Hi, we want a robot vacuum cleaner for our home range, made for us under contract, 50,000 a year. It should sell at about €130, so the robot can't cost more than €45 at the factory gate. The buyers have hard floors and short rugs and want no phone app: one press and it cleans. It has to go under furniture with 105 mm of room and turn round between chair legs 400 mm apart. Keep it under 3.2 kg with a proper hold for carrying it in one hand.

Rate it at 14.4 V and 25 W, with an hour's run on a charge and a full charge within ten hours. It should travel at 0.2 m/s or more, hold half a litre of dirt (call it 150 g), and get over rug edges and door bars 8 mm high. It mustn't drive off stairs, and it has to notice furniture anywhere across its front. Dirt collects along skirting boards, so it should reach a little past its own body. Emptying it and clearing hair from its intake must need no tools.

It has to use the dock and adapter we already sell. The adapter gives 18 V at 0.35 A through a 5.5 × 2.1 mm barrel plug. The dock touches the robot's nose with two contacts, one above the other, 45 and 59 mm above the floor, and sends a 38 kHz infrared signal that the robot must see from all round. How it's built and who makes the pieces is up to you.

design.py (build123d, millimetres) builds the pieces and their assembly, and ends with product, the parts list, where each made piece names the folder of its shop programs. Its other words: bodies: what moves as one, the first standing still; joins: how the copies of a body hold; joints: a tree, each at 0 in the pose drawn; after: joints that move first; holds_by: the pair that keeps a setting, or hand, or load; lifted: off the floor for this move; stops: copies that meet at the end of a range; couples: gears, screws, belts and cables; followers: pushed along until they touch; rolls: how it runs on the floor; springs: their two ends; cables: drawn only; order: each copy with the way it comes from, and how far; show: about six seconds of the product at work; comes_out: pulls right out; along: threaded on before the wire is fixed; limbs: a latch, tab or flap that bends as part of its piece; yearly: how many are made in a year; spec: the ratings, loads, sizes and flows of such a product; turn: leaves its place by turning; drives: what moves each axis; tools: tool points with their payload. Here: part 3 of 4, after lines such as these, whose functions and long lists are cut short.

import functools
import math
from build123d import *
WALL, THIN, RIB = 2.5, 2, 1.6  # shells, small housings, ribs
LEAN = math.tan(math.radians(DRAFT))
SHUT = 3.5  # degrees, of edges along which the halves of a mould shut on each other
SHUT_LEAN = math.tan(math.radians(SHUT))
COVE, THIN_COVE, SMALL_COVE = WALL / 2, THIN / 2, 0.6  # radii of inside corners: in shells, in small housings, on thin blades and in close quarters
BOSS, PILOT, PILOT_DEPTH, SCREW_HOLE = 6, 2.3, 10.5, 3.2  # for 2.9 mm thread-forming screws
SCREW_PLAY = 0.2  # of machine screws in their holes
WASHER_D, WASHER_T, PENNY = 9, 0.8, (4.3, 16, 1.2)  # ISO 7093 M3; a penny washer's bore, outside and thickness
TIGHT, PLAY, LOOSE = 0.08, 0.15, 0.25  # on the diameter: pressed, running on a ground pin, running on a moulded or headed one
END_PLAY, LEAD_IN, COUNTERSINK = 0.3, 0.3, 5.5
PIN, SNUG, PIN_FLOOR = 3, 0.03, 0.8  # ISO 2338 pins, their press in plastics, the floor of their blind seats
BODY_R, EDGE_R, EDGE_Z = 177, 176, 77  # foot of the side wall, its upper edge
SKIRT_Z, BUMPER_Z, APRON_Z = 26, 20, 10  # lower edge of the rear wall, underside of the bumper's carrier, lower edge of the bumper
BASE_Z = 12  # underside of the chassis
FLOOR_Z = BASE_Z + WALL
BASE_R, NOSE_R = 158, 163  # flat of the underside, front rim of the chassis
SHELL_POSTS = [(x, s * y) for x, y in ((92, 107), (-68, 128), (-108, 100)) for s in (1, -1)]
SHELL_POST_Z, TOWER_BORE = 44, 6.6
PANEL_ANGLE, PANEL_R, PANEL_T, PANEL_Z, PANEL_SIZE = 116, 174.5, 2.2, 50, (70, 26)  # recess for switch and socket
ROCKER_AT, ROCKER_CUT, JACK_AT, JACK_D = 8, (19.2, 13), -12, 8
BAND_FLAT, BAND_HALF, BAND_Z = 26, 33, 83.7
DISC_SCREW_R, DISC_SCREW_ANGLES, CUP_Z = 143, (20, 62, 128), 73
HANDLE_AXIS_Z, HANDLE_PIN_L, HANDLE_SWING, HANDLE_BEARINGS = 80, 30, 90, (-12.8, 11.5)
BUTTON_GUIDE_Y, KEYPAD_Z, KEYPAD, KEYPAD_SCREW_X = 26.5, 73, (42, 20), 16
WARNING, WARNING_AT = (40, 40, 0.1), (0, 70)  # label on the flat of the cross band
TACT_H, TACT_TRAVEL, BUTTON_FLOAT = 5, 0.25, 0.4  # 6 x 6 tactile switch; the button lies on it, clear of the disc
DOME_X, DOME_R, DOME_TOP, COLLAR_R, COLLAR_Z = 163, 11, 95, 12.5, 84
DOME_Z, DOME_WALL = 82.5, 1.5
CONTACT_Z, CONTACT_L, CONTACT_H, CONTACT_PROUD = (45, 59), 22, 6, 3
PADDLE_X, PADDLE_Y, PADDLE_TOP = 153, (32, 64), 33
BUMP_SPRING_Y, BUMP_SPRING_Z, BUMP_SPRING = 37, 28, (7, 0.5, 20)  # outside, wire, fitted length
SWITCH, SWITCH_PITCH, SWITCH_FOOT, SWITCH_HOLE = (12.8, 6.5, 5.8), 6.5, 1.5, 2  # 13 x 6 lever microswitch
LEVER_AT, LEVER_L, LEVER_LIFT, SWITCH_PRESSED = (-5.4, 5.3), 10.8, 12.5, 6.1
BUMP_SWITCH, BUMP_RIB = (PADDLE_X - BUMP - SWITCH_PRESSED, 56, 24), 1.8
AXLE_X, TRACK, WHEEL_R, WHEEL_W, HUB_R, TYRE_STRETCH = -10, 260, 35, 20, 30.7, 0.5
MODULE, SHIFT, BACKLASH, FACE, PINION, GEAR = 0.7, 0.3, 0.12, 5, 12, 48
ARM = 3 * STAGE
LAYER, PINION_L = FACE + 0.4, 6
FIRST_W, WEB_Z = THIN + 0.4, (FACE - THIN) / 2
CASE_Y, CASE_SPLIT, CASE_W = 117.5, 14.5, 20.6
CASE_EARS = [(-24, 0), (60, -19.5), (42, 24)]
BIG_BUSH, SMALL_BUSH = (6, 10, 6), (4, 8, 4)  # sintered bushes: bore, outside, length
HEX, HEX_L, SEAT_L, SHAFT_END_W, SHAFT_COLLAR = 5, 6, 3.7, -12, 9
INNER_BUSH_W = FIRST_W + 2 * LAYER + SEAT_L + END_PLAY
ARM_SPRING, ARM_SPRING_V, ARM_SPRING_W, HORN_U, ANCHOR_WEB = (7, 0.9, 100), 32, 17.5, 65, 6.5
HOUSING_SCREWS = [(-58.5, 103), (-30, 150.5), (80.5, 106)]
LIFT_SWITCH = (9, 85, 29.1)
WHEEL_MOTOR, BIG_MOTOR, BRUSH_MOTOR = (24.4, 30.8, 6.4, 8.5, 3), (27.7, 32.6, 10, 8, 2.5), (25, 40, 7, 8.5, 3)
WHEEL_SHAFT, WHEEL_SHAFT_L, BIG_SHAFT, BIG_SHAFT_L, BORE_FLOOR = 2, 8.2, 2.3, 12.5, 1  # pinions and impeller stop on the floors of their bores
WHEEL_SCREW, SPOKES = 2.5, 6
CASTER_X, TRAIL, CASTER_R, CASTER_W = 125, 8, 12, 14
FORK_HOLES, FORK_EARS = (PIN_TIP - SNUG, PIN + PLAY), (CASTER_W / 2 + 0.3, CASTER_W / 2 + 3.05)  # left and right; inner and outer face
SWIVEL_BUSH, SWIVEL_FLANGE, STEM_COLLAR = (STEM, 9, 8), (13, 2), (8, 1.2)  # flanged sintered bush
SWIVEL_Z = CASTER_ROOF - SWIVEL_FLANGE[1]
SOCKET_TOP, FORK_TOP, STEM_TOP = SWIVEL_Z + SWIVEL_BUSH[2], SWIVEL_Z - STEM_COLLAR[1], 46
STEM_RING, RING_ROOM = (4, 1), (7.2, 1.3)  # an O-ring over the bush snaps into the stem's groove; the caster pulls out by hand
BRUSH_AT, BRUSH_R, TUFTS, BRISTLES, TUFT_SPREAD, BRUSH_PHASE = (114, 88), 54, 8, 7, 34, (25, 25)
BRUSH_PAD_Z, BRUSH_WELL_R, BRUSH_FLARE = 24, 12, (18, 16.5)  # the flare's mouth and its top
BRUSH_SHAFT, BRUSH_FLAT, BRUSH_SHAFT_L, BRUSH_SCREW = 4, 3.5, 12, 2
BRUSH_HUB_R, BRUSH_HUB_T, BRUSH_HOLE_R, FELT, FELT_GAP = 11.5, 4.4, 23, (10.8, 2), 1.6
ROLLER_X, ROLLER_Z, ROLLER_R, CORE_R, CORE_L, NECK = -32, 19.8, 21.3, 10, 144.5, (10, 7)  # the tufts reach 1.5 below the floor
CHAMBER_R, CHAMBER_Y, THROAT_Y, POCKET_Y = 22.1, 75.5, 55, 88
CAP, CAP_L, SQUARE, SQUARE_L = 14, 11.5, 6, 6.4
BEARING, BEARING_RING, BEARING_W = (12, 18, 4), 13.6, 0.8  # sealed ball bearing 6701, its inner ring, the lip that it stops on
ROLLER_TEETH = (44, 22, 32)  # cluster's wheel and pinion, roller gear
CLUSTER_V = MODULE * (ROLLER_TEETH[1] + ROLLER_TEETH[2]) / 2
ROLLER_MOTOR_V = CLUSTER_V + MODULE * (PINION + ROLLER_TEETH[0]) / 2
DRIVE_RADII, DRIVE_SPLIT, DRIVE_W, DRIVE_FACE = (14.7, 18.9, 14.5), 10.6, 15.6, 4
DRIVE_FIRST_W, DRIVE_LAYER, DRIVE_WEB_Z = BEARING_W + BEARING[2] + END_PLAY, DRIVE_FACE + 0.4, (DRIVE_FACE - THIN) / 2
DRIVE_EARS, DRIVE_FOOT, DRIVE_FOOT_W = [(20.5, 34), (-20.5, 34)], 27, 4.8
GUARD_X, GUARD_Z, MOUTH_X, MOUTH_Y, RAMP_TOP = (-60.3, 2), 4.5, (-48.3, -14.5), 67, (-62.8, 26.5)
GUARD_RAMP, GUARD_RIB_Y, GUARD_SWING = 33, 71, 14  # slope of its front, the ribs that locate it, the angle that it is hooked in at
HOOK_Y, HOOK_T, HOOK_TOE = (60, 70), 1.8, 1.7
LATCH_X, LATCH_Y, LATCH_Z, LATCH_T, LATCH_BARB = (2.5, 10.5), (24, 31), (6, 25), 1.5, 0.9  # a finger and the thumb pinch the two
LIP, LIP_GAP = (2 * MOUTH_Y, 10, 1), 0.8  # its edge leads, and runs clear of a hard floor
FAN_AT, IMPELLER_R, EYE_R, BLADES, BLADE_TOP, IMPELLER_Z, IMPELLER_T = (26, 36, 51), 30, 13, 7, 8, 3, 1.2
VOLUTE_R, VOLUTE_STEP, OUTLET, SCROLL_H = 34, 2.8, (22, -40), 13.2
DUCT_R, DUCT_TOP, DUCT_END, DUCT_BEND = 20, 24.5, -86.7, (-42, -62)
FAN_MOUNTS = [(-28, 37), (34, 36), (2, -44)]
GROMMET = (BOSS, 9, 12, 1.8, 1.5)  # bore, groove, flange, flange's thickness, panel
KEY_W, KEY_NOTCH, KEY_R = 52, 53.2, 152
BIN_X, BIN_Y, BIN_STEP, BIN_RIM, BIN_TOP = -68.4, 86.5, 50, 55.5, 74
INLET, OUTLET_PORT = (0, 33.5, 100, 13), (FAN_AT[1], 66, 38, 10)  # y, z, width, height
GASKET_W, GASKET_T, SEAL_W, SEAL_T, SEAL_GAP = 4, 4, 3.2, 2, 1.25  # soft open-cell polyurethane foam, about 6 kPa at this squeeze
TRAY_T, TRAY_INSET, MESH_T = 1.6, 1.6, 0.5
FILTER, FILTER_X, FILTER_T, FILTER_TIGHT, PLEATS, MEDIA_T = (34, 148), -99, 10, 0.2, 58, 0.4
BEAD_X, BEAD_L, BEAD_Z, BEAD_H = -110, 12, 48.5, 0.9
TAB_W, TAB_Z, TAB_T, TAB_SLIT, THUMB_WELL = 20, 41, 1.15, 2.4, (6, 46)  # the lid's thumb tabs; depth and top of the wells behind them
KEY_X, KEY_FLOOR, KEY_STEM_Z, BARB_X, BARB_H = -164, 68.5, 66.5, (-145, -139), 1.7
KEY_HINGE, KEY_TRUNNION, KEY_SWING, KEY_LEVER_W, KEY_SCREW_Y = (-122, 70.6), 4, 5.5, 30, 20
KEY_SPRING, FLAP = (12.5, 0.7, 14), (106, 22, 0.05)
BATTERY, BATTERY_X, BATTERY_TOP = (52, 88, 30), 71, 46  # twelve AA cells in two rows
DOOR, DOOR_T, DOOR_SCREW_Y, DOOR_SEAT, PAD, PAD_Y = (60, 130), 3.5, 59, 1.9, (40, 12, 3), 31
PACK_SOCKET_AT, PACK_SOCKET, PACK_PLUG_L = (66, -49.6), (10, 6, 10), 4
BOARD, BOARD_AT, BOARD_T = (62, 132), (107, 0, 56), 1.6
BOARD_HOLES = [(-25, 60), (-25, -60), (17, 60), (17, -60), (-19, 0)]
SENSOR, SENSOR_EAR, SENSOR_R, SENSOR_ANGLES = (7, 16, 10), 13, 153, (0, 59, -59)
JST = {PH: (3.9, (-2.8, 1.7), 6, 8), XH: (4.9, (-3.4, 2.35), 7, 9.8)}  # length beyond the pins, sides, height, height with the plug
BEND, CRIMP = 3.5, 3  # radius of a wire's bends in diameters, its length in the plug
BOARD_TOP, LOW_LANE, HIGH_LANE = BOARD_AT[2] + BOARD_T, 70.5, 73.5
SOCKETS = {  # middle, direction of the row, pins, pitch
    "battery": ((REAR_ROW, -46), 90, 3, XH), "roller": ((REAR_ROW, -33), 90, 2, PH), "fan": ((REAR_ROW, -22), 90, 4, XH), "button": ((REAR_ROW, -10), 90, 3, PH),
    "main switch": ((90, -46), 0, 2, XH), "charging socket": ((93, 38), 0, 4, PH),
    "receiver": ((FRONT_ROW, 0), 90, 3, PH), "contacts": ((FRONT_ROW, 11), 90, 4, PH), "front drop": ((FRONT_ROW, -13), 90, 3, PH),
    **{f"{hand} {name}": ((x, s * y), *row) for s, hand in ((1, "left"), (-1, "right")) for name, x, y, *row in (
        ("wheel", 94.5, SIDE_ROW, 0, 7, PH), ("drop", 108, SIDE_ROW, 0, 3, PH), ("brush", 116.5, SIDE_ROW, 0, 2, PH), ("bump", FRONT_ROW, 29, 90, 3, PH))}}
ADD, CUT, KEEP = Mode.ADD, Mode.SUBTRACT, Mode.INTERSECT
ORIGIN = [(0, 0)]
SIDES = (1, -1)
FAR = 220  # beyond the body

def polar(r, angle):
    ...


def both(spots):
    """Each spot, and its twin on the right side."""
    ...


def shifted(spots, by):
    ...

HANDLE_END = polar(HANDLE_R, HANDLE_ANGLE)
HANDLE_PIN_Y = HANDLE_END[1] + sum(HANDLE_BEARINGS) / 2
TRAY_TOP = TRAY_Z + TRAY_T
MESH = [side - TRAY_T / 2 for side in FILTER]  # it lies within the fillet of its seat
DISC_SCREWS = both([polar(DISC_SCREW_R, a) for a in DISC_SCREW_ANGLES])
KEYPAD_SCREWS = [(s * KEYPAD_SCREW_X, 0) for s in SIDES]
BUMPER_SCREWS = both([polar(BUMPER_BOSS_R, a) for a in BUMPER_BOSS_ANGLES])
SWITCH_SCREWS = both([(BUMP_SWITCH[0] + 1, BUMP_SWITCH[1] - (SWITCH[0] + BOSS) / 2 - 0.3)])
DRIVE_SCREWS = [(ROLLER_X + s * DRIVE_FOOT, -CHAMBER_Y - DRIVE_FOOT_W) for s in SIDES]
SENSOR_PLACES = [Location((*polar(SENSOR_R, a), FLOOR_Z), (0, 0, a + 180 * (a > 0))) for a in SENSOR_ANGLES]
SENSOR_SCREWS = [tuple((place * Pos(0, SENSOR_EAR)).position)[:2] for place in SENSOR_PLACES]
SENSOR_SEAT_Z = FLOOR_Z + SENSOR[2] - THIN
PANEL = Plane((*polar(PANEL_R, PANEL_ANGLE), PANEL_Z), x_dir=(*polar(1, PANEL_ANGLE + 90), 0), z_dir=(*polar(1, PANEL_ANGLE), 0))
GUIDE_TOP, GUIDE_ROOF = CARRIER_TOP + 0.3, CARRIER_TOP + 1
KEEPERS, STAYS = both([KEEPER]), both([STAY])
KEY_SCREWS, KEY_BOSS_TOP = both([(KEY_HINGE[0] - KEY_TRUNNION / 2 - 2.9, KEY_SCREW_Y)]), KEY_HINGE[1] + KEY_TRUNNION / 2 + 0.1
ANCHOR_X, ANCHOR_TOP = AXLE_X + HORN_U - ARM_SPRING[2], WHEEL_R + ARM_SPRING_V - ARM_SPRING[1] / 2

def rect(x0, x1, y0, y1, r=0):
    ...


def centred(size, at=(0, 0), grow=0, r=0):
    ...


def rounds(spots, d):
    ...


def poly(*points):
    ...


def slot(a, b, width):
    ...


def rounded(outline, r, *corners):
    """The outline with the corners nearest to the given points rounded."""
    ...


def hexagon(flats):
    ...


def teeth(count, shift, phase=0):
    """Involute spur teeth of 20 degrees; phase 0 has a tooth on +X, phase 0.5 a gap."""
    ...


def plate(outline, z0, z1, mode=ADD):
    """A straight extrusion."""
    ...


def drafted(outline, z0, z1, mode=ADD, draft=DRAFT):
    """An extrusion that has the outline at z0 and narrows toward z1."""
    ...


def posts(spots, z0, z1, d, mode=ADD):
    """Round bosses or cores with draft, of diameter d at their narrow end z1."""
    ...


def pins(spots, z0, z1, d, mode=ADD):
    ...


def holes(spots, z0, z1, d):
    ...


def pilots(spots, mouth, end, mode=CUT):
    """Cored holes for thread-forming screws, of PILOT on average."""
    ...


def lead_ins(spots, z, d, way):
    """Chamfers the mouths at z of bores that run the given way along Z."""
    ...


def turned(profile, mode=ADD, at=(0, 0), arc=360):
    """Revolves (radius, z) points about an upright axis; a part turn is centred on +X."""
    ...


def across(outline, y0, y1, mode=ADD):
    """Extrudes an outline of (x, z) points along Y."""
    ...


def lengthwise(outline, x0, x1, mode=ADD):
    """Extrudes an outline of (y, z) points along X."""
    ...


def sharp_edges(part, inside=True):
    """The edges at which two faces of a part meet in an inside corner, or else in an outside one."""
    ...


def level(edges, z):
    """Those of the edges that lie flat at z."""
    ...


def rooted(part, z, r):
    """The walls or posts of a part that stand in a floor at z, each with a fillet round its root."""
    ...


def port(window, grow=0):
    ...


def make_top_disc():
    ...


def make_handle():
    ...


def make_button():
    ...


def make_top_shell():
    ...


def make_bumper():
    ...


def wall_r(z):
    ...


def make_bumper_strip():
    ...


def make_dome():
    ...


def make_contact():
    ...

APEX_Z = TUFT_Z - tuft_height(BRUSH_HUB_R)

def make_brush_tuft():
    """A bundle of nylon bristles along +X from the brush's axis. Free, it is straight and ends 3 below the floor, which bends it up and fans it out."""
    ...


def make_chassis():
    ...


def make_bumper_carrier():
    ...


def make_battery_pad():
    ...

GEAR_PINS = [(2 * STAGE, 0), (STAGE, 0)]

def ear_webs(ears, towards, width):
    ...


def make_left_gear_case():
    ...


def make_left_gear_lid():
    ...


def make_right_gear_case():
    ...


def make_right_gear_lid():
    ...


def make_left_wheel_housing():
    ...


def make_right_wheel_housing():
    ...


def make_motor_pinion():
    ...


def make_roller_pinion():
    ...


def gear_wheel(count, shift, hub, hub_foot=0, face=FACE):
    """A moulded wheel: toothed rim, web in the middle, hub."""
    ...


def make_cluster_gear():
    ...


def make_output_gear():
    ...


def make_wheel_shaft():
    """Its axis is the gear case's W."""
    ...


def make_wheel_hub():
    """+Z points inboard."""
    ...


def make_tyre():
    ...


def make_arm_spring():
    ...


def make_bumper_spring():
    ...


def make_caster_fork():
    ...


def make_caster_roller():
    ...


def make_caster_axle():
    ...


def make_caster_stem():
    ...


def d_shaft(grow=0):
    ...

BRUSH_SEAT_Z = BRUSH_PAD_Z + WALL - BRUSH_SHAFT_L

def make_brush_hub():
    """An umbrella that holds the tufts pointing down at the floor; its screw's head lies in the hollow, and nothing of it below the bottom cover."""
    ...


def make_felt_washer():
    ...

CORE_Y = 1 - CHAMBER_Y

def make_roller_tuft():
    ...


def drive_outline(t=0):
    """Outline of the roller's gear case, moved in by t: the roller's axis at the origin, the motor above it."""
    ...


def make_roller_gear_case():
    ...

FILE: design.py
def make_roller_gear_lid():
    inner = DRIVE_W - 1.8
    with BuildPart() as lid:
        drafted(drive_outline(), DRIVE_SPLIT, DRIVE_W)
        for ear in ear_webs(DRIVE_EARS, [(0, 28)] * 2, BOSS + 0.6):
            plate(ear, DRIVE_SPLIT, DRIVE_SPLIT + THIN)
        for y0, y1 in ((-FAR, -10.5), (ROLLER_MOTOR_V + 3, FAR)):  # laps that locate it
            plate(drive_outline(THIN + 0.12) & rect(-FAR, FAR, y0, y1), DRIVE_SPLIT - 1.2, DRIVE_SPLIT)
        drafted(drive_outline(THIN) & rect(-FAR, FAR, -10.6, ROLLER_MOTOR_V + 3.1), DRIVE_SPLIT - 1.5, inner, CUT)
        drafted(drive_outline(THIN + 1.2), DRIVE_SPLIT - 1.5, inner, CUT)
        rim = MODULE * ROLLER_TEETH[0]  # a relief for the gate on the cluster's rim
        plate(rounds([(0, CLUSTER_V)], rim) - rounds([(0, CLUSTER_V)], rim - 8), inner, inner + 0.4, CUT)
        pins([(0, CLUSTER_V)], DRIVE_W, DRIVE_W + 0.8, BOSS)
        holes([(0, CLUSTER_V)], 0, DRIVE_W - 0.1, PIN + 0.12)
        lead_ins([(0, CLUSTER_V)], inner, PIN + 0.12, 1)
        holes(ORIGIN, 0, DRIVE_W, PIN + LOOSE)
        lead_ins(ORIGIN, inner, PIN + LOOSE, 1)
        holes(DRIVE_EARS, DRIVE_SPLIT, DRIVE_W, SCREW_HOLE)
        holes(DRIVE_EARS, DRIVE_SPLIT + THIN, DRIVE_W, BOSS)
    return lid.part


def make_roller_cluster():
    web, top = DRIVE_WEB_Z + THIN, DRIVE_LAYER + DRIVE_FACE
    with BuildPart() as gear:
        gear_wheel(ROLLER_TEETH[0], -SHIFT, BOSS, face=DRIVE_FACE)
        plate(teeth(ROLLER_TEETH[1], 0), web, top)
        drafted(rounds(ORIGIN, 10.4), top, web, CUT)
        posts(ORIGIN, web, top - DRIVE_WEB_Z, BOSS)
        holes(ORIGIN, 0, top, PIN + PLAY)
        lead_ins(ORIGIN, 0, PIN + PLAY, 1)
    return gear.part


def make_roller_gear():
    """The gear with the seat of its bearing, its small journal and the square socket that drives the roller; its axis is the gear case's W."""
    with BuildPart() as gear:
        gear_wheel(ROLLER_TEETH[2], 0, BEARING_RING - 0.2, -END_PLAY, DRIVE_FACE)
        pins(ORIGIN, -DRIVE_FIRST_W, 0, BEARING[0] + TIGHT)
        chamfer(gear.faces().sort_by(Axis.Z)[0].edges(), LEAD_IN)
        posts(ORIGIN, DRIVE_FACE, DRIVE_W - 1.8 - END_PLAY - DRIVE_FIRST_W, 4.6)
        pins(ORIGIN, DRIVE_FACE, DRIVE_W - DRIVE_FIRST_W, PIN)
        drafted(centred((SQUARE, SQUARE), grow=LOOSE / 2, r=0.5), -DRIVE_FIRST_W, DRIVE_FACE - THIN, CUT)
        lead_ins(ORIGIN, -DRIVE_FIRST_W, SQUARE + 1, 1)
    return gear.part


def ramp(t=0):
    """A function that gives the point at height z on the guard's ramp, t behind its face."""
    (x0, z0), (x1, z1) = (MOUTH_X[0], GUARD_Z), RAMP_TOP
    step = t * math.hypot(x1 - x0, z1 - z0) / (z1 - z0)
    return lambda z: (x0 + (x1 - x0) * (z - z0) / (z1 - z0) - step, z)


def guard_boat(t):
    """The guard's trough, moved in by t. Its front slopes, to ride over pile and sills."""
    under, slope = BASE_Z + bool(t), math.radians(GUARD_RAMP)
    front = lambda z: (MOUTH_X[1] + 3 + (z - GUARD_Z) / math.tan(slope) - t / math.sin(slope), z)
    with BuildPart() as boat:
        across(poly(ramp(THIN - t)(under), ramp(THIN - t)(GUARD_Z + t), front(GUARD_Z + t), front(under)), -CHAMBER_Y - bool(t) + 0.3, FAR)
        drafted(rect(-FAR, FAR, -FAR, POCKET_Y + THIN - t), under, 0, KEEP)
    return boat.part


def ramp_width(mode=KEEP):
    drafted(rect(-FAR, FAR, -THROAT_Y + 0.5, THROAT_Y - 0.5), BASE_Z, RAMP_TOP[1] + 1, mode, SHUT)


def guard_end():
    """The trough is open toward the gear case."""
    drafted(rect(-FAR, FAR, 0.3 - CHAMBER_Y, FAR), BASE_Z, 0, KEEP, SHUT)


CATCH_Z = FLOOR_Z + 0.1  # hooks and barbs lie on the chassis' floor


def latch_section(side):
    """(y, z) outline of a latch: a leg up from the guard, a bow, and a leg down to the finger, with the barb."""
    (y0, y1), (foot, top), t = LATCH_Y, LATCH_Z, LATCH_T
    r = (y1 - y0) / 2 - 0.3
    bow = [(side * (y0 + y1) / 2, top - r)]
    outline = lambda *points: poly(*[(side * y, z) for y, z in points])
    outside = outline((y0, BASE_Z - THIN), (y0, BASE_Z), (y0 + 0.3, top - r), (y1 - 0.3, top - r), (y1 - 0.2, CATCH_Z + 3), (y1 + LATCH_BARB, CATCH_Z + 0.5), (y1 + LATCH_BARB, CATCH_Z),
                      (y1, CATCH_Z), (y1, BASE_Z), (y1 - 0.1, foot), (y0 + t + 1, foot), (y0 + t + 1, BASE_Z - THIN))
    inside = outline((y0 + t, foot - 1), (y0 + t + 0.3, top - r), (y1 - t - 0.3, top - r), (y1 - t + 0.1, foot - 1))
    return outside + rounds(bow, 2 * r) - inside - rounds(bow, 2 * (r - t))


def latch_side():
    """(x, z) outline of a latch."""
    (x0, x1), (foot, top), flange = LATCH_X, LATCH_Z, BASE_Z - THIN
    taper = (top - BASE_Z) * SHUT_LEAN
    return poly((x0, BASE_Z), (x0 + taper, top), (x1 - taper, top), (x1, BASE_Z), (x1, flange), (x1 - 4, foot), (x0 + 0.2, foot))


def make_roller_guard():
    """It hooks over the floor at the rear, swings up, and latches at the front."""
    flange, cap_y = BASE_Z - THIN, CORE_Y + CORE_L + 0.5
    with BuildPart() as guard:
        plate(rect(*GUARD_X, -CHAMBER_Y + 0.3, POCKET_Y + 3, 2) - rect(-FAR, ramp(1)(BASE_Z)[0], -THROAT_Y + 0.5, THROAT_Y - 0.5), flange, BASE_Z)
        add(guard_boat(0))
        with BuildPart(mode=CUT) as room:
            add(guard_boat(THIN))
            fillet(level(room.edges(), GUARD_Z + THIN).sort_by(Axis.Y)[-1], SMALL_COVE)
        guard_end()
        with BuildPart():  # the ramp up to the bin
            across(poly(ramp()(BASE_Z), ramp()(RAMP_TOP[1]), (RAMP_TOP[0] - 0.05, RAMP_TOP[1] - 3.5), ramp(THIN)(BASE_Z)), -THROAT_Y, THROAT_Y)
            ramp_width()
        plate(rect(ramp()(GUARD_Z + THIN)[0] + 0.2, MOUTH_X[1], -MOUTH_Y, MOUTH_Y), GUARD_Z, GUARD_Z + THIN, CUT)
        for s in SIDES:
            x, top = GUARD_X[0], CATCH_Z + HOOK_T
            root = x + HOOK_T + 0.15, BASE_Z
            hook = poly((x, BASE_Z), (x, flange), (x + 2 * HOOK_T, flange), (x + 2 * HOOK_T, BASE_Z), root, (x + HOOK_T, top), (x - HOOK_TOE + 0.5, top),
                        (x - HOOK_TOE, CATCH_Z + 0.3), (x - HOOK_TOE + 0.3, CATCH_Z), (x - 0.1, CATCH_Z))
            with BuildPart():
                across(rounded(hook, SMALL_COVE, root), s * HOOK_Y[0], s * HOOK_Y[1])
                drafted(rect(-FAR, 0, s * HOOK_Y[0], s * HOOK_Y[1]), BASE_Z, top + 1, KEEP, SHUT)
            x = ROLLER_X + CHAMBER_R + 0.25  # this rib bears on the tunnel's front wall, and keeps the hooks in
            drafted(rect(x - 6, x, s * GUARD_RIB_Y, s * (GUARD_RIB_Y + RIB)), GUARD_Z + THIN - 0.3, BASE_Z + THIN)
            plate(rect(GUARD_X[1] - 3, LATCH_X[1], s * (LATCH_Y[0] - 8), s * (LATCH_Y[0] + 1)), flange, BASE_Z)
            with BuildPart():
                lengthwise(latch_section(s), *LATCH_X)
                across(latch_side(), -FAR, FAR, KEEP)
        with BuildPart(mode=Mode.PRIVATE) as ribs:  # they carry the roller's cap
            for s in SIDES:
                drafted(rect(ROLLER_X + s * 3, ROLLER_X + s * (3 + RIB), cap_y + 1, cap_y + CAP_L + 1), GUARD_Z + 1, ROLLER_Z - CAP / 2 - 0.05)
            drafted(rect(ROLLER_X - 3.6, ROLLER_X + 3.6, cap_y + CAP_L + 0.1, cap_y + CAP_L + 2.4), GUARD_Z + 1, ROLLER_Z + 4)  # keeps the roller on its square
        add(rooted(ribs.part, GUARD_Z + THIN, 0.5))
    return guard.part


def make_scraper_lip():
    with BuildPart() as lip:
        plate(centred((LIP[0], LIP[1]), r=0.5), 0, LIP[2])
    return lip.part


# Fan

def volute(t=0, end=0):
    """Plan of the scroll's room, grown by t, with its outlet longer by end."""
    s, r = VOLUTE_STEP, VOLUTE_R + t
    centres = [(-s / 2, s / 2), (s / 2, s / 2), (s / 2, -s / 2)]
    tongue = math.degrees(math.acos((OUTLET[0] - t - centres[0][0]) / r))
    with BuildSketch() as outline:
        with BuildLine():
            last = CenterArc(centres[0], r, 180, 180 - tongue)
            CenterArc(centres[1], r + s, 90, 90)
            first = CenterArc(centres[2], r + 2 * s, 0, 90)
            Polyline(last @ 1, ((last @ 1).X, OUTLET[1] - end), ((first @ 0).X, OUTLET[1] - end), first @ 0)
        make_face()
        fillet(outline.vertices().sort_by_distance(last @ 1)[0], 4 - t)
    return outline.sketch


def outlet_end():
    drafted(rect(-FAR, FAR, OUTLET[1], FAR), SCROLL_H, 0, KEEP, SHUT)


def make_fan_scroll():
    with BuildPart() as scroll:
        drafted(volute(THIN, 1), SCROLL_H, 0, draft=1)
        with BuildPart(mode=CUT) as room:
            drafted(volute(0, 3), SCROLL_H, THIN, draft=1)
            fillet(level(room.edges(), THIN), THIN_COVE)
        outlet_end()
        holes(ORIGIN, 0, THIN, BIG_MOTOR[2] + 0.1)
        holes([(s * BIG_MOTOR[3], 0) for s in SIDES], 0, THIN, BIG_MOTOR[4] + SCREW_PLAY)
    return scroll.part


def duct_plan(t=0, end=0):
    return rounds(ORIGIN, 2 * (DUCT_R + t)) + rect(DUCT_END - end, 0, -DUCT_R - t, DUCT_R + t)


def under_duct(t):
    """Side view of all that lies under the duct's floor, t above its underside."""
    high, low = SCROLL_H + t, OUTLET_PORT[1] - OUTLET_PORT[3] / 2 - FAN_AT[2] - THIN + t
    return poly((FAR, high), (DUCT_BEND[0], high), (DUCT_BEND[1], low), (-FAR, low), (-FAR, -FAR), (FAR, -FAR))

def make_fan_cover():
    top = SCROLL_H + THIN
    with BuildPart() as cover:
        plate(volute(THIN), SCROLL_H, top)
        for x, y in FAN_MOUNTS:
            plate(slot((x, y), (0.75 * x, 0.75 * y), GROMMET[2] + 3), SCROLL_H, SCROLL_H + GROMMET[4])
        plate((volute(-0.12) - volute(-1.3, 3)), SCROLL_H - 0.8, SCROLL_H)  # locates the scroll for welding
        with BuildPart():  # the duct from the bin
            drafted(duct_plan(THIN), 0, DUCT_TOP)
            across(under_duct(0), -FAR, FAR, CUT)
        fillet([edge for edge in level(sharp_edges(cover.part), top) if edge.length > DUCT_R], THIN_COVE)
        with BuildPart(mode=CUT) as room:
            drafted(duct_plan(0, 3), DUCT_TOP, 0)
            across(under_duct(THIN), -FAR, FAR, CUT)
            fillet([edge for edge in sharp_edges(room.part, inside=False) if edge.center().Z < top + 0.1 and edge.center().X > DUCT_END], THIN_COVE)
        holes(ORIGIN, SCROLL_H, top, 2 * EYE_R + 3.6)
        holes(FAN_MOUNTS, SCROLL_H, top, GROMMET[1])
    return cover.part


def make_duct_lid():
    drop = DUCT_TOP + FAN_AT[2] - OUTLET_PORT[1] - OUTLET_PORT[3] / 2
    with BuildPart() as lid:
        plate(duct_plan(THIN - 0.2, -0.2), 0, RIB)
        plate(duct_plan(-0.12, -0.2) - duct_plan(-1.3, 3), -1, 0)  # locates it for welding
        drafted(rect(DUCT_END + 0.2, DUCT_END + 0.2 + RIB, -DUCT_R + 0.15, DUCT_R - 0.15), 0, -drop)  # bears on the gasket
    return lid.part


def make_impeller():
    t, hub, floor = IMPELLER_T, (BIG_SHAFT - SNUG) / 2, BIG_SHAFT_L - IMPELLER_Z
    with BuildPart() as impeller:
        turned([(IMPELLER_R, 0), (IMPELLER_R, t), (EYE_R + 0.5, t), (EYE_R - 2, t + 1.8), (4.5, t + 1.8), (3, t + 3.3), (2.8, floor + BORE_FLOOR), (0, floor + BORE_FLOOR), (0, floor), (hub, floor),
                (hub, 1.8 + LEAD_IN), (hub + LEAD_IN, 1.8), (EYE_R - 2.3, 1.8), (EYE_R + 0.2, 0)])
        with BuildSketch(mode=Mode.PRIVATE) as blade:  # curved backward for a clockwise turn
            with BuildLine(mode=Mode.PRIVATE):
                arc = ThreePointArc(polar(EYE_R + 2, 0), polar(22, 30), polar(IMPELLER_R - 1.5, 55))
            SlotArc(arc, t + 0.1)
        for k in range(BLADES):
            drafted(blade.sketch.moved(Rot(0, 0, k * 360 / BLADES)), t, BLADE_TOP, draft=1)
        fillet(level(sharp_edges(impeller.part), t), SMALL_COVE)
    return impeller.part


def make_impeller_shroud():
    t = IMPELLER_T
    with BuildPart() as shroud:
        turned([(EYE_R, -0.8), (EYE_R + t, -0.8), (EYE_R + t, 0), (IMPELLER_R, 0), (IMPELLER_R, t), (EYE_R + t, t), (EYE_R + t - 0.05, 3.5), (EYE_R + 0.1, 3.5)])
    return shroud.part


# Bin

def bin_plan(t=0):
    with BuildSketch() as outline:
        Circle(BODY_R - 0.4 - t)
        add(rect(-FAR, BIN_X - t, t - BIN_Y, BIN_Y - t), mode=KEEP)
        fillet(outline.vertices(), max(5 - t, 1))
    return outline.sketch


def thumb_wells(t=0):
    return [rect(BEAD_X - TAB_W / 2 - 0.5 - t, BEAD_X + TAB_W / 2 + 0.5 + t, s * (BIN_Y - THUMB_WELL[0] - t), s * FAR) for s in SIDES]


def bin_tub(t, top):
    """The bin's tub moved in by t, up to top."""
    with BuildPart() as tub:
        drafted(bin_plan(t), top, FLOOR_Z + 0.8 * t)
        turned([(BASE_R + 3 - t / 3, FLOOR_Z + 0.8 * t), (FAR, FLOOR_Z + 0.8 * t), (FAR, FLOOR_Z + 0.8 * t + 0.7 * (FAR - BASE_R - 3))], CUT)
        for well_plan in thumb_wells(t):
            drafted(well_plan, FLOOR_Z - 1, THUMB_WELL[1] + 0.8 * t, CUT)
    return tub.part


def tab_seat(side):
    return rect(BEAD_X - TAB_W / 2 - 0.2, BEAD_X + TAB_W / 2 + 0.2, side * (BIN_Y - 1.3), side * FAR)


def make_bin():
    with BuildPart() as tub:
        add(bin_tub(0, BIN_STEP))
        fillet(sharp_edges(tub.part), THIN_COVE)
        drafted(bin_plan(1.3), BIN_STEP, BIN_RIM)
        with BuildPart(mode=CUT) as room:
            add(bin_tub(WALL, BIN_RIM))
            fillet(sharp_edges(room.part, inside=False) - level(room.edges(), BIN_RIM), THIN_COVE)
        for s in SIDES:  # beads that the lid's tabs snap over
            y = BIN_Y - 1.4
            plate(tab_seat(s), THUMB_WELL[1] - 1, BIN_STEP, CUT)
            lengthwise(poly((s * y, BEAD_Z), (s * (y + BEAD_H), BEAD_Z), (s * (y + BEAD_H), BEAD_Z + 0.5), (s * y, BEAD_Z + 2.2)), BEAD_X - BEAD_L / 2, BEAD_X + BEAD_L / 2)
        lengthwise(port(INLET), BIN_X - 4, BIN_X + 1, CUT)
    return tub.part


def key_pocket(t=0):
    return rect(-FAR, KEY_HINGE[0] + (KEY_TRUNNION + LOOSE) / 2 + t, -KEY_W / 2 - 0.4 - t, KEY_W / 2 + 0.4 + t)


def lid_room(t):
    """The room under the bin's lid, t inside its skin."""
    with BuildPart() as room:
        drafted(bin_plan(t + 0.4), BIN_STEP - 1, BIN_TOP - t)
        drafted(key_pocket(t), BIN_TOP, KEY_FLOOR - t, CUT)
    return room.part


def bead_window():
    return rect(BEAD_X - BEAD_L / 2 - 0.5, BEAD_X + BEAD_L / 2 + 0.5, BEAD_Z - LOOSE, BEAD_Z + 2.5)


def tab_slits(side):
    return [centred((TAB_SLIT, 4), (BEAD_X + k * (TAB_W + TAB_SLIT) / 2, side * BIN_Y)) for k in SIDES]


def make_bin_lid():
    stem, (x, z), skirt = [(KEY_X, 0)], KEY_HINGE, TRAY_TOP + SEAL_GAP
    with BuildPart() as lid:
        drafted(bin_plan(), BIN_STEP, BIN_TOP)
        drafted(key_pocket(), BIN_TOP, KEY_FLOOR, CUT)
        fillet(sharp_edges(lid.part), 0.5)  # clears the key
        with BuildPart(mode=CUT) as room:
            add(lid_room(THIN))
            fillet(sharp_edges(room.part, inside=False) - level(room.edges(), BIN_STEP - 1), THIN_COVE)
        drafted(bin_plan(TAB_T), BIN_STEP, skirt, CUT)
        posts(stem, KEY_FLOOR, KEY_FLOOR + 2.5, KEY_SPRING[0] - 2.2)  # centres the spring
        holes(stem, KEY_STEM_Z, BIN_TOP, BOSS + 1.6)
        posts(KEY_SCREWS, KEY_FLOOR, KEY_BOSS_TOP, BOSS)  # the key's trunnions lie between these and the pocket's end, under the washers
        posts(KEY_SCREWS, KEY_FLOOR, KEY_BOSS_TOP - PILOT_DEPTH - 1, BOSS)
        plate(centred((KEY_TRUNNION + LOOSE, KEY_W), (x, 0)), KEY_FLOOR, BIN_TOP, CUT)
        pilots(KEY_SCREWS, KEY_BOSS_TOP, KEY_BOSS_TOP - PILOT_DEPTH + 0.5)
        for y in (-60, -32, 0, 60):  # ribs that hold the filter down
            drafted(rect(FILTER_X - FILTER[0] / 2 + 1, FILTER_X + FILTER[0] / 2 - 1, y - 0.7, y + 0.7), BIN_TOP - 1, TRAY_TOP + MESH_T + FILTER_T - 0.3)
        for s in SIDES:  # a thumb lifts each tab off its bead
            drafted(centred((TAB_W, TAB_T), (BEAD_X, s * (BIN_Y - TAB_T / 2))), BIN_STEP, TAB_Z)
            for slit in tab_slits(s):
                drafted(slit, BIN_STEP, skirt, CUT, SHUT)
            across(bead_window(), s * (BIN_Y - 2), s * (BIN_Y + 1), CUT)
        lengthwise(port(OUTLET_PORT), BIN_X - 4, BIN_X + 1, CUT)
    return lid.part


def make_filter_frame():
    at, (long, wide) = (FILTER_X, 0), FILTER
    with BuildPart() as frame:
        plate(bin_plan(TRAY_INSET), 0, TRAY_T)
        drafted(centred(FILTER, at, 1.5, r=3.5), TRAY_T, TRAY_T + FILTER_T / 2)
        fillet(sharp_edges(frame.part), TRAY_T / 2)
        drafted(centred(FILTER, at, 0.05, r=2), TRAY_T + FILTER_T / 2, TRAY_T, CUT)
        fillet(sharp_edges(frame.part), TRAY_T / 4)
        with BuildSketch():
            with Locations(at):
                with GridLocations(1, (wide - 3) / 4, 1, 4):
                    RectangleRounded(long - 4, (wide - 3) / 4 - 2, 2)
        extrude(amount=TRAY_T, mode=CUT)
    return frame.part


def make_lid_seal():
    """One lies on each face of the filter frame: no air passes round the filter, or in at the lid's joint."""
    with BuildPart() as seal:
        plate(bin_plan(TRAY_INSET) - bin_plan(TRAY_INSET + SEAL_W), 0, SEAL_T)
    return seal.part


def make_filter():
    """A bought pack of pleats in a soft band."""
    half, pitch = FILTER[1] / 2 - 0.5, (FILTER[1] - 1) / PLEATS
    fold = MEDIA_T * math.hypot(pitch / 2, FILTER_T) / (pitch / 2) / 2  # height of the media at a crease
    zigzag = [(k * pitch / 2 - half, k % 2 * (FILTER_T - fold)) for k in range(2 * PLEATS + 1)]
    with BuildPart() as pack:
        lengthwise(poly(*zigzag, *shifted(zigzag[::-1], (0, fold))), -FILTER[0] / 2, FILTER[0] / 2)
        plate(centred(FILTER, grow=-0.3, r=2), 0, FILTER_T, KEEP)
        plate(centred(FILTER, grow=FILTER_TIGHT, r=2) - centred(FILTER, grow=-0.8, r=1), 0, FILTER_T)
    return pack.part


def make_mesh():
    with BuildPart() as mesh:
        plate(centred(MESH, r=2), 0, MESH_T)
    return mesh.part


def make_inlet_flap():
    with BuildPart() as flap:
        plate(centred(FLAP[:2], r=2), 0, FLAP[2])
    return flap.part


def gasket(window):
    with BuildPart() as ring:
        plate(port((0, 0, *window[2:]), GASKET_W) - port((0, 0, *window[2:])), 0, GASKET_T)
    return ring.part


def make_inlet_gasket():
    return gasket(INLET)


def make_outlet_gasket():
    return gasket(OUTLET_PORT)


# Boards

def make_main_board():
    with BuildPart() as board:
        plate(centred(BOARD, r=3), 0, BOARD_T)
        holes(BOARD_HOLES, 0, BOARD_T, SCREW_HOLE)
    return board.part


def make_button_board():
    with BuildPart() as board:
        plate(centred(KEYPAD, r=2), 0, BOARD_T)
        holes(KEYPAD_SCREWS, 0, BOARD_T, SCREW_HOLE)
    return board.part


# Bought parts

def pan_screw(d, length, head, high, point):
    with BuildPart() as screw:
        turned([(0, -length), (point[0], -length), (d / 2, point[1] - length), (d / 2, 0), (head / 2, 0), (head / 2, high / 2), (head * 0.3, high), (0, high)])
        plate(centred((0.55 * head, 0.7)) + centred((0.7, 0.55 * head)), high - 1.2, high, CUT)
    return screw.part


def make_tapping_screw():
    return pan_screw(2.9, 9.5, 5.5, 2.4, (0.3, 2.3))


def make_countersunk_screw():
    with BuildPart() as screw:
        turned([(0, -9.5), (0.3, -9.5), (1.45, -7.2), (1.45, 1.45 - COUNTERSINK / 2), (COUNTERSINK / 2, 0), (0, 0)])
        plate(centred((3, 0.7)) + centred((0.7, 3)), -1, 0, CUT)
    return screw.part


PAN_HEADS = {2: (4, 1.6), 2.5: (5, 2.1), 3: (5.6, 2.4)}  # ISO 7045


def make_machine_screw(d):
    return pan_screw(d, 5, *PAN_HEADS[d], (d / 2 - 0.3, 0.3))


def ring(bore, outside, length, edge=0):
    with BuildPart() as part:
        plate(rounds(ORIGIN, outside) - rounds(ORIGIN, bore), 0, length)
        if edge:
            chamfer(part.edges().filter_by(GeomType.CIRCLE), edge)
    return part.part


def make_washer():
    return ring(SCREW_HOLE, WASHER_D, WASHER_T)


def make_penny_washer():
    return ring(*PENNY)


def make_swivel_bush():
    with BuildPart() as bush:
        add(ring(*SWIVEL_BUSH, 0.3))
        plate(rounds(ORIGIN, SWIVEL_FLANGE[0]) - rounds(ORIGIN, SWIVEL_BUSH[1] - 1), 0, SWIVEL_FLANGE[1])
    return bush.part


def make_bearing():
    """The outer ring with its two seals."""
    return ring(BEARING_RING + 0.1, *BEARING[1:], 0.2)


def make_bearing_ring():
    return ring(BEARING[0], BEARING_RING, BEARING[2], 0.2)


def make_big_bush():
    return ring(*BIG_BUSH, 0.2)


def make_small_bush():
    return ring(*SMALL_BUSH, 0.2)


def make_pin(d, length):
    with BuildPart() as pin:
        pins(ORIGIN, 0, length, d)
        chamfer(pin.edges().filter_by(GeomType.CIRCLE), d / 10)
    return pin.part


def make_stem_ring():
    with BuildPart() as o_ring:
        Torus(sum(STEM_RING) / 2, STEM_RING[1] / 2)
    return o_ring.part


def make_grommet():
    """The top of its panel lies on z = 0."""
    bore, groove, flange, lip, panel = GROMMET
    with BuildPart() as grommet:
        with Locations((0, 0, lip / 2), (0, 0, -panel - lip / 2)):
            Cylinder(flange / 2, lip)
        fillet(grommet.edges(), 0.4 * lip)
        pins(ORIGIN, -panel, 0, groove)
        holes(ORIGIN, -panel - lip, lip, bore)
        fillet(grommet.edges().filter_by(GeomType.CIRCLE).filter_by(lambda edge: abs(edge.radius - bore / 2) < 0.01), 0.2 * lip)
    return grommet.part


TAG_L, HEADER = 3, (7.2, 11.2, -5.5, 5.5)  # solder tags behind a motor, the socket on an encoder


def motor_can(size, shaft):
    """A brushed motor: its face on z = 0, screws and tags along X."""
    can, length, boss, screw, thread = size
    turned([(0, 1.8), (boss / 2, 1.8), (boss / 2, 0), (can / 2 - 0.7, 0), (can / 2, -0.7), (can / 2, 3 - length), (can / 2 - 0.4, 3 - length), (can / 2 - 0.4, -length), (3, -length), (3, -length - 1.2), (0, -length - 1.2)])
    for s in SIDES:
        plate(centred((0.5, 2.4), (s * screw, 0)), -length - TAG_L, -length)
    holes([(s * screw, 0) for s in SIDES], -3.6, 0, thread)
    holes(ORIGIN, -length - 2, 2, shaft + 0.04)


def make_wheel_motor():
    length = WHEEL_MOTOR[1]
    with BuildPart() as motor:
        motor_can(WHEEL_MOTOR, WHEEL_SHAFT)
        plate(rounds(ORIGIN, 23) - rounds(ORIGIN, 7), -length - 2.4, -length - 1.4)  # encoder board
        plate(centred((4, 1.5), (0, 8)), -length - 5.5, -length - 2.4)  # Hall sensor
        plate(rect(*HEADER), -length - 5.6, -length - 2.4)
    return motor.part


def make_wheel_motor_rotor():
    length = WHEEL_MOTOR[1]
    with BuildPart() as rotor:
        pins(ORIGIN, -length - 6, WHEEL_SHAFT_L, WHEEL_SHAFT)
        chamfer(rotor.faces().sort_by(Axis.Z)[-1].edges(), 0.2)
        pins(ORIGIN, -length - 6, -length - 3.2, 13)  # the encoder's magnet
    return rotor.part


def make_big_motor():
    with BuildPart() as motor:
        motor_can(BIG_MOTOR, BIG_SHAFT)
    return motor.part


def make_big_motor_rotor():
    with BuildPart() as rotor:
        pins(ORIGIN, -BIG_MOTOR[1] - 1, BIG_SHAFT_L, BIG_SHAFT)
        chamfer(rotor.faces().sort_by(Axis.Z)[-1].edges(), 0.2)
    return rotor.part


def make_brush_motor():
    with BuildPart() as motor:
        motor_can(BRUSH_MOTOR, 0.1)
        holes(ORIGIN, -8, 2, BRUSH_SHAFT + 0.04)
        pins(ORIGIN, -BRUSH_MOTOR[1] - 1.2, -8, 1)
        plate(rounds(ORIGIN, 30) - rounds(ORIGIN, BRUSH_MOTOR[0] - 1), -21.5, -21, CUT)  # joint of gearbox and motor
    return motor.part


def make_brush_motor_shaft():
    with BuildPart() as shaft:
        pins(ORIGIN, -7.9, 4, BRUSH_SHAFT)
        plate(d_shaft(), 4, BRUSH_SHAFT_L)
        holes(ORIGIN, BRUSH_SHAFT_L - 5, BRUSH_SHAFT_L, BRUSH_SCREW)
    return shaft.part


SWITCH_TAGS, SWITCH_TAG_L = (-5.08, 0, 5.08), 3.5


def make_microswitch():
    """It lies on z = 0 with its lever at +Y."""
    long, high, thick = SWITCH
    with BuildPart() as case:
        plate(rect(-long / 2, long / 2, -SWITCH_FOOT, high - SWITCH_FOOT), 0, thick)
        holes([(s * SWITCH_PITCH / 2, 0) for s in SIDES], 0, thick, SWITCH_HOLE)
        holes([LEVER_AT], thick / 2 - 1.7, thick / 2 + 1.7, 1.3)
        for x in SWITCH_TAGS:
            plate(rect(x - 0.25, x + 0.25, -SWITCH_FOOT - SWITCH_TAG_L, -SWITCH_FOOT), thick / 2 - 0.6, thick / 2 + 0.6)
    return case.part


def make_microswitch_lever():
    with BuildPart() as lever:
        plate((rounds(ORIGIN, 1.2) + rect(0, LEVER_L, -0.15, 0.15)).moved(Pos(*LEVER_AT) * Rot(0, 0, LEVER_LIFT)), SWITCH[2] / 2 - 1.6, SWITCH[2] / 2 + 1.6)
    return lever.part


def make_tact_switch():
    with BuildPart() as body:
        plate(centred((6, 6)), 0, 3.5)
        for s in SIDES:
            plate(centred((9, 0.7), (0, s * 2.25)), 0, 0.3)
        holes(ORIGIN, 2.7 - TACT_TRAVEL, 3.5, 3.6)
    return body.part


def make_tact_plunger():
    with BuildPart() as plunger:
        pins(ORIGIN, 2.7, TACT_H, 3.5)
    return plunger.part


ROCKER_TAGS, ROCKER_DEPTH, JACK_DEPTH = (0, 7), 20, 13


def make_rocker_housing():
    long, wide = ROCKER_CUT
    with BuildPart() as housing:
        plate(centred((21, 15), r=1), 0, 2)
        plate(centred(ROCKER_CUT, grow=-0.15), -12.5, 0)
        across(poly((-long / 2 - 0.5, -PANEL_T - 0.05), (long / 2 + 0.5, -PANEL_T - 0.05), (long / 2 - 0.2, -8), (0.2 - long / 2, -8)), -2.8, 2.8)  # snap wedges
        plate(centred((long - 2.3, wide - 1.7)), -4.6, 2, CUT)
        across(rounds([(0, 1)], 1.3), 0.4 - wide / 2, wide / 2 - 0.4, CUT)
        for x in ROCKER_TAGS:
            plate(centred((0.8, 4.8), (x, 0)), -ROCKER_DEPTH, -12.5)
    return housing.part


def make_rocker():
    r, wide = ROCKER_CUT[0] / 2 - 1.3, ROCKER_CUT[1]
    with BuildPart() as rocker:
        across((rounds(ORIGIN, 2 * r) & poly((0, 1.3), (r, 2.8), (r, -2), (-r, -2), (-r, 2.8))).moved(Pos(0, 1) * Rot(0, 0, 10)), 1 - wide / 2, wide / 2 - 1)
        across(rounds([(0, 1)], 1.2), 0.45 - wide / 2, wide / 2 - 0.45)
    return rocker.part


def make_jack():
    """Takes a 5.5 x 2.1 barrel plug."""
    with BuildPart() as jack:
        turned([(0, -JACK_DEPTH), (3.25, -JACK_DEPTH), (3.25, -8), (JACK_D / 2, -8), (JACK_D / 2, 0), (5, 0), (5, 2), (2.85, 2), (2.85, -7.5), (1, -7.5), (1, 0), (0, 0)])
    return jack.part


def make_jack_nut():
    with BuildPart() as nut:
        plate(hexagon(13) - rounds(ORIGIN, JACK_D), 0, 4)
    return nut.part


def make_receiver():
    with BuildPart() as receiver:
        plate(centred((6, 7)), 0, 3)
        with Locations((0, 0, 3)):
            Sphere(2.2)
        for y in (-1.2, 0, 1.2):
            plate(rect(-5.3, -3, y - 0.2, y + 0.2), 0.2, 0.6)
    return receiver.part


def make_drop_sensor():
    with BuildPart() as sensor:
        plate(centred(SENSOR[:2]), 0, SENSOR[2])
        plate(slot((0, 4), (0, SENSOR_EAR), BOSS), SENSOR[2] - THIN, SENSOR[2])
        pins(both([(0, 3)]), -1.5, 0, 4)  # emitter and receiver
        holes([(0, SENSOR_EAR)], 0, SENSOR[2], SCREW_HOLE)
    return sensor.part


def socket_outline(count, pitch, wall=0):
    """Plan of a JST socket; with a wall, of its plug, whose key runs in a slot of that wall."""
    beyond, (y0, y1), _, _ = JST[pitch]
    half = ((count - 1) * pitch + beyond) / 2
    return rect(wall - half, half - wall, y0 + wall, y1 - wall) + rect(wall + 1 - half, half - 1 - wall, 0, y1)


def make_socket(count, pitch):
    with BuildPart() as socket:
        plate(socket_outline(count, pitch), 0, JST[pitch][2])
        plate(socket_outline(count, pitch, 0.6), 1.5, JST[pitch][2], CUT)
    return socket.part


def make_plug(count, pitch):
    _, _, rim, top = JST[pitch]
    with BuildPart() as plug:
        plate(socket_outline(count, pitch, 0.6 - SNUG / 2), 1.5, rim)
        plate(socket_outline(count, pitch), rim, top)
        holes([((k - (count - 1) / 2) * pitch, 0) for k in range(count)], top - CRIMP, top, pitch - 0.6)
    return plug.part


def pack_plug_outline(grow=0):
    """Plan of the plug's nose, with the cut corner that keys it."""
    x, y = (size / 2 - 0.7 + grow for size in PACK_SOCKET[:2])
    return poly((-x, -y), (x, -y), (x, y - 1.2), (x - 1.2, y), (-x, y))


def make_pack_socket():
    """It hangs under z = 0, the top of the panel that it snaps into."""
    long, _, deep = PACK_SOCKET
    with BuildPart() as socket:
        plate(centred(PACK_SOCKET, grow=1), 0, 1.5)
        plate(centred(PACK_SOCKET), -deep, 0)
        across(poly((-long / 2 - 0.65, -WALL - 0.05), (long / 2 + 0.65, -WALL - 0.05), (long / 2, -7), (-long / 2, -7)), -1.5, 1.5)  # snap wedges
        plate(pack_plug_outline(), -deep, -deep / 2, CUT)
    return socket.part


def make_pack_plug():
    deep = PACK_SOCKET[2]
    with BuildPart() as plug:
        plate(pack_plug_outline(SNUG / 2), -deep, -deep / 2)
        plate(centred(PACK_SOCKET), -deep - PACK_PLUG_L, -deep)
    return plug.part


def make_warning_label():
    with BuildPart() as label:
        plate(centred(WARNING[:2], r=3), 0, WARNING[2])
    return label.part


def make_battery():
    wide, long, high = BATTERY
    with BuildPart() as pack:
        lengthwise(centred((long, high), (0, high / 2), r=7), -wide / 2, wide / 2)
        fillet(pack.faces().filter_by(Axis.X).edges(), 1)
    return pack.part


# Where the pieces stand

OVER = Rot(180, 0, 0)
UP, DOWN, AHEAD, BACK, LEFT, RIGHT = (0, 0, 1), (0, 0, -1), (1, 0, 0), (-1, 0, 0), (0, 1, 0), (0, -1, 0)


def frame(origin, x, z):
    return Plane(origin, x_dir=x, z_dir=z).location


def down_at(spots, z):
    """Places of screws that are driven downward."""
    return [Pos(x, y, z) for x, y in spots]


def up_at(spots, z):
    return [Pos(x, y, z) * OVER for x, y in spots]


def in_case(side, spot=(0, 0), w=0):
    return frame((AXLE_X, side * CASE_Y, WHEEL_R), (side, 0, 0), (0, -side, 0)) * Pos(side * spot[0], spot[1], w)


def in_drive(spot=(0, 0), w=0):
    return frame((ROLLER_X, -CHAMBER_Y, ROLLER_Z), AHEAD, RIGHT) * Pos(*spot, w)


def on_bulkhead(x, window, way):
    """A face with draft that looks along way in X."""
    return frame((x, *window[:2]), (0, way, 0), (way, 0, LEAN))


def bay_face(z):
    return (z - FLOOR_Z + 1) * LEAN


def sockets(*kind):
    """Places of the sockets that have the given pins and pitch."""
    return [Location((*middle, BOARD_TOP), (0, 0, angle)) for middle, angle, *row in SOCKETS.values() if tuple(row) == kind]


QUARTER = Rot(0, 0, 90)
CORE = frame((ROLLER_X, CORE_Y, ROLLER_Z), AHEAD, LEFT)
FAN = Pos(*FAN_AT)
FLAP_Z = INLET[1] + 1.5
FLAP_X = BIN_X - WALL - (BIN_RIM - FLAP_Z) * LEAN
FLAP_PLACE = on_bulkhead(FLAP_X, (0, FLAP_Z), -1)
CONTACTS = [frame((wall_r(z) + CONTACT_PROUD + 0.02, 0, z), LEFT, BACK) for z in CONTACT_Z]
WHEEL_MOTORS = [in_case(s, (ARM, 0)) * QUARTER for s in SIDES]
ROLLER_MOTOR = in_drive((0, ROLLER_MOTOR_V))
BRUSHES = [Pos(BRUSH_AT[0], s * BRUSH_AT[1], 0) * Rot(0, 0, phase) for s, phase in zip(SIDES, BRUSH_PHASE)]
BRUSH_MOTORS = [Pos(BRUSH_AT[0], s * BRUSH_AT[1], BRUSH_PAD_Z + WALL) * QUARTER * OVER for s in SIDES]
BUMP_SWITCHES = [Pos(BUMP_SWITCH[0], s * BUMP_SWITCH[1], BUMP_SWITCH[2]) * Rot(0, 0, -90) for s in SIDES]
LIFT_SWITCHES = [Pos(LIFT_SWITCH[0], s * LIFT_SWITCH[1] + SWITCH[2] / 2, LIFT_SWITCH[2]) * Rot(90, 0, 0) for s in SIDES]
SWITCHES = BUMP_SWITCHES + LIFT_SWITCHES
ROCKER, JACK = (PANEL.location * Pos(x, 0, 0) for x in (ROCKER_AT, JACK_AT))
RECEIVER = Pos(DOME_X + 0.5, 0, DOME_Z)
ARM_SPRING_Y, ARM_SPRING_Z = CASE_Y - ARM_SPRING_W, WHEEL_R + ARM_SPRING_V
RAMP_WAY = Vector(RAMP_TOP[0] - MOUTH_X[0], 0, RAMP_TOP[1] - GUARD_Z).normalized()
RAMP_BACK = Vector(-RAMP_WAY.Z, 0, RAMP_WAY.X)
PACK_PLACE = Pos(*PACK_SOCKET_AT, BATTERY_TOP + WALL)
DOOR_Z = BASE_Z + THIN - DOOR_T
LIP_Z = LIP[1] / 2 * RAMP_WAY.Z - LIP[2] * RAMP_BACK.Z + LIP_GAP

if __name__ == "__main__":
    screw, flush_screw, washer, penny, pin = make_tapping_screw(), make_countersunk_screw(), make_washer(), make_penny_washer(), make_pin(PIN, 20)
    machine_screw = {d: make_machine_screw(d) for d in PAN_HEADS}
    seal, pad = make_lid_seal(), make_battery_pad()
    contact, tuft, bristles, hub, felt = make_contact(), make_brush_tuft(), make_roller_tuft(), make_brush_hub(), make_felt_washer()
    pinion, cluster, output, shaft, wheel, tyre = make_motor_pinion(), make_cluster_gear(), make_output_gear(), make_wheel_shaft(), make_wheel_hub(), make_tyre()
    wheel_motor, wheel_rotor, big_motor, big_rotor = make_wheel_motor(), make_wheel_motor_rotor(), make_big_motor(), make_big_motor_rotor()
    brush_motor, brush_shaft, big_bush, small_bush = make_brush_motor(), make_brush_motor_shaft(), make_big_bush(), make_small_bush()
    switch, lever, sensor, grommet, outlet_gasket = make_microswitch(), make_microswitch_lever(), make_drop_sensor(), make_grommet(), make_outlet_gasket()
    arm_spring, bumper_spring, handle_pin = make_arm_spring(), make_bumper_spring(), make_pin(PIN, HANDLE_PIN_L)
    assembly = Compound(children=[
        Location() * make_chassis(),  # Chassis-1
        Location() * make_top_shell(),  # Top shell-1
        *[at * screw for at in up_at(SHELL_POSTS, SHELL_POST_Z - WALL)],  # Shell screw
        Location() * make_top_disc(),  # Top disc-1
        Pos(*WARNING_AT, BAND_Z) * make_warning_label(),  # Warning label-1
        *[at * screw for at in up_at(DISC_SCREWS, CUP_Z - WALL)],  # Disc screw
        Location() * make_handle(),  # Handle-1
        *[frame((HANDLE_END[0], s * HANDLE_PIN_Y - HANDLE_PIN_L / 2, HANDLE_AXIS_Z), AHEAD, LEFT) * handle_pin for s in SIDES],  # Handle pin
        Location() * make_button(),  # Button-1
        Pos(0, 0, KEYPAD_Z - BOARD_T) * make_button_board(),  # Button board-1
        Pos(0, 0, KEYPAD_Z) * make_tact_switch(),  # Tactile switch-1
        Pos(0, 0, KEYPAD_Z) * make_tact_plunger(),  # Tactile switch plunger-1
        *[at * screw for at in up_at(KEYPAD_SCREWS, KEYPAD_Z - BOARD_T)],  # Button board screw
        ROCKER * make_rocker_housing(),  # Main switch-1
        ROCKER * make_rocker(),  # Main switch rocker-1
        JACK * make_jack(),  # Charging socket-1
        JACK * Pos(0, 0, -PANEL_T + 0.06) * OVER * make_jack_nut(),  # Socket nut-1

        Location() * make_bumper(),  # Bumper-1
        Location() * make_bumper_strip(),  # Bumper strip-1
        Pos(DOME_X, 0, DOME_Z) * make_dome(),  # Dome-1
        RECEIVER * make_receiver(),  # Infrared receiver-1
        *[at * contact for at in CONTACTS],  # Charging contact
        Location() * make_bumper_carrier(),  # Bumper carrier-1
        *[at * screw for at in up_at(BUMPER_SCREWS, BUMPER_Z)],  # Bumper screw
        *[at * washer for at in down_at(KEEPERS, GUIDE_TOP)],  # Guide washer
        *[at * penny for at in down_at(STAYS, GUIDE_TOP)],  # Stay washer
        *[at * screw for at in down_at(KEEPERS, GUIDE_TOP + WASHER_T) + down_at(STAYS, GUIDE_TOP + PENNY[2])],  # Guide screw
        *[frame((PADDLE_X - BUMP_SPRING[2], s * BUMP_SPRING_Y, BUMP_SPRING_Z), LEFT, AHEAD) * bumper_spring for s in SIDES],  # Bumper spring
        *[at * switch for at in SWITCHES],  # Microswitch
        *[at * lever for at in SWITCHES],  # Microswitch lever
        *[at * washer for at in down_at(SWITCH_SCREWS, BUMP_SWITCH[2] + SWITCH[2])],  # Switch washer
        *[at * screw for at in down_at(SWITCH_SCREWS, BUMP_SWITCH[2] + SWITCH[2] + WASHER_T)],  # Switch screw
        *[at * sensor for at in SENSOR_PLACES],  # Drop sensor
        *[at * screw for at in down_at(SENSOR_SCREWS, SENSOR_SEAT_Z + THIN)],  # Sensor screw

        in_case(1) * make_left_gear_case(),  # Left gear case-1
        in_case(-1) * make_right_gear_case(),  # Right gear case-1
        in_case(1) * make_left_gear_lid(),  # Left gear lid-1
        in_case(-1) * make_right_gear_lid(),  # Right gear lid-1
        *[in_case(s, ear, CASE_SPLIT + THIN) * screw for s in SIDES for ear in CASE_EARS],  # Gear case screw
        *[at * wheel_motor for at in WHEEL_MOTORS],  # Wheel motor
        *[at * wheel_rotor for at in WHEEL_MOTORS],  # Wheel motor rotor
        *[at * Pos(k * WHEEL_MOTOR[3], 0, THIN) * machine_screw[WHEEL_MOTOR[4]] for at in WHEEL_MOTORS for k in SIDES],  # Wheel motor screw
        *[in_case(s, (ARM, 0), THIN + 0.2) * pinion for s in SIDES],  # Motor pinion
        *[in_case(s, spot, PIN_FLOOR) * pin for s in SIDES for spot in GEAR_PINS],  # Gear pin
        *[in_case(s, spot, FIRST_W + k * LAYER) * cluster for s in SIDES for k, spot in enumerate(GEAR_PINS)],  # Cluster gear
        *[in_case(s, w=FIRST_W + 2 * LAYER) * output for s in SIDES],  # Output gear
        *[in_case(s) * shaft for s in SIDES],  # Wheel shaft
        *[in_case(s, w=THIN - BIG_BUSH[2]) * big_bush for s in SIDES],  # Outer bush
        *[in_case(s, w=INNER_BUSH_W) * small_bush for s in SIDES],  # Inner bush
        *[in_case(s, w=CASE_Y - TRACK / 2) * wheel for s in SIDES],  # Wheel hub
        *[in_case(s, w=CASE_Y - TRACK / 2) * tyre for s in SIDES],  # Tyre
        *[in_case(s, w=SHAFT_END_W - THIN) * OVER * machine_screw[WHEEL_SCREW] for s in SIDES],  # Wheel screw
        *[frame((ANCHOR_X, s * ARM_SPRING_Y, ARM_SPRING_Z), LEFT, AHEAD) * arm_spring for s in SIDES],  # Arm spring
        Location() * make_left_wheel_housing(),  # Left wheel housing-1

        Location() * make_right_wheel_housing(),  # Right wheel housing-1
        *[at * screw for at in down_at(both(HOUSING_SCREWS), WHEEL_R + 3)],  # Housing screw

        Pos(CASTER_X, 0, 0) * make_caster_fork(),  # Caster fork-1
        Pos(CASTER_X, 0, 0) * make_caster_stem(),  # Caster stem-1
        Pos(CASTER_X, 0, SOCKET_TOP + STEM_RING[1] / 2) * make_stem_ring(),  # Caster ring-1
        Pos(CASTER_X, 0, SWIVEL_Z) * make_swivel_bush(),  # Caster bush-1
        frame((CASTER_X - TRAIL, 0, CASTER_R), AHEAD, LEFT) * make_caster_roller(),  # Caster roller-1
        frame((CASTER_X - TRAIL, -FORK_EARS[1], CASTER_R), AHEAD, LEFT) * make_caster_axle(),  # Caster axle-1

        *[at * brush_motor for at in BRUSH_MOTORS],  # Side brush motor
        *[at * Pos(0, 0, BRUSH_PAD_Z + WALL) * OVER * brush_shaft for at in BRUSHES],  # Side brush shaft
        *[at * Pos(k * BRUSH_MOTOR[3], 0, WALL) * machine_screw[BRUSH_MOTOR[4]] for at in BRUSH_MOTORS for k in SIDES],  # Side brush motor screw
        *[at * Pos(0, 0, BRUSH_PAD_Z - FELT[1]) * felt for at in BRUSHES],  # Felt washer
        *[at * Pos(0, 0, APEX_Z) * hub for at in BRUSHES],  # Side brush hub
        *[at * Pos(0, 0, APEX_Z) * Rot(0, 0, k * 360 / TUFTS) * tuft for at in BRUSHES for k in range(TUFTS)],  # Side brush tuft
        *[at * Pos(0, 0, BRUSH_SEAT_Z - THIN) * OVER * machine_screw[BRUSH_SCREW] for at in BRUSHES],  # Side brush screw

        in_drive() * make_roller_gear_case(),  # Roller gear case-1
        in_drive() * make_roller_gear_lid(),  # Roller gear lid-1
        *[in_drive(ear, DRIVE_SPLIT + THIN) * screw for ear in DRIVE_EARS],  # Roller lid screw
        *[at * screw for at in down_at(DRIVE_SCREWS, ROLLER_Z + 2 + WALL)],  # Roller drive screw
        ROLLER_MOTOR * big_motor,  # Roller motor-1
        ROLLER_MOTOR * big_rotor,  # Roller motor rotor-1
        *[ROLLER_MOTOR * Pos(k * BIG_MOTOR[3], 0, THIN) * machine_screw[BIG_MOTOR[4]] for k in SIDES],  # Roller motor screw
        ROLLER_MOTOR * Pos(0, 0, BIG_SHAFT_L - PINION_L) * QUARTER * make_roller_pinion(),  # Roller pinion-1
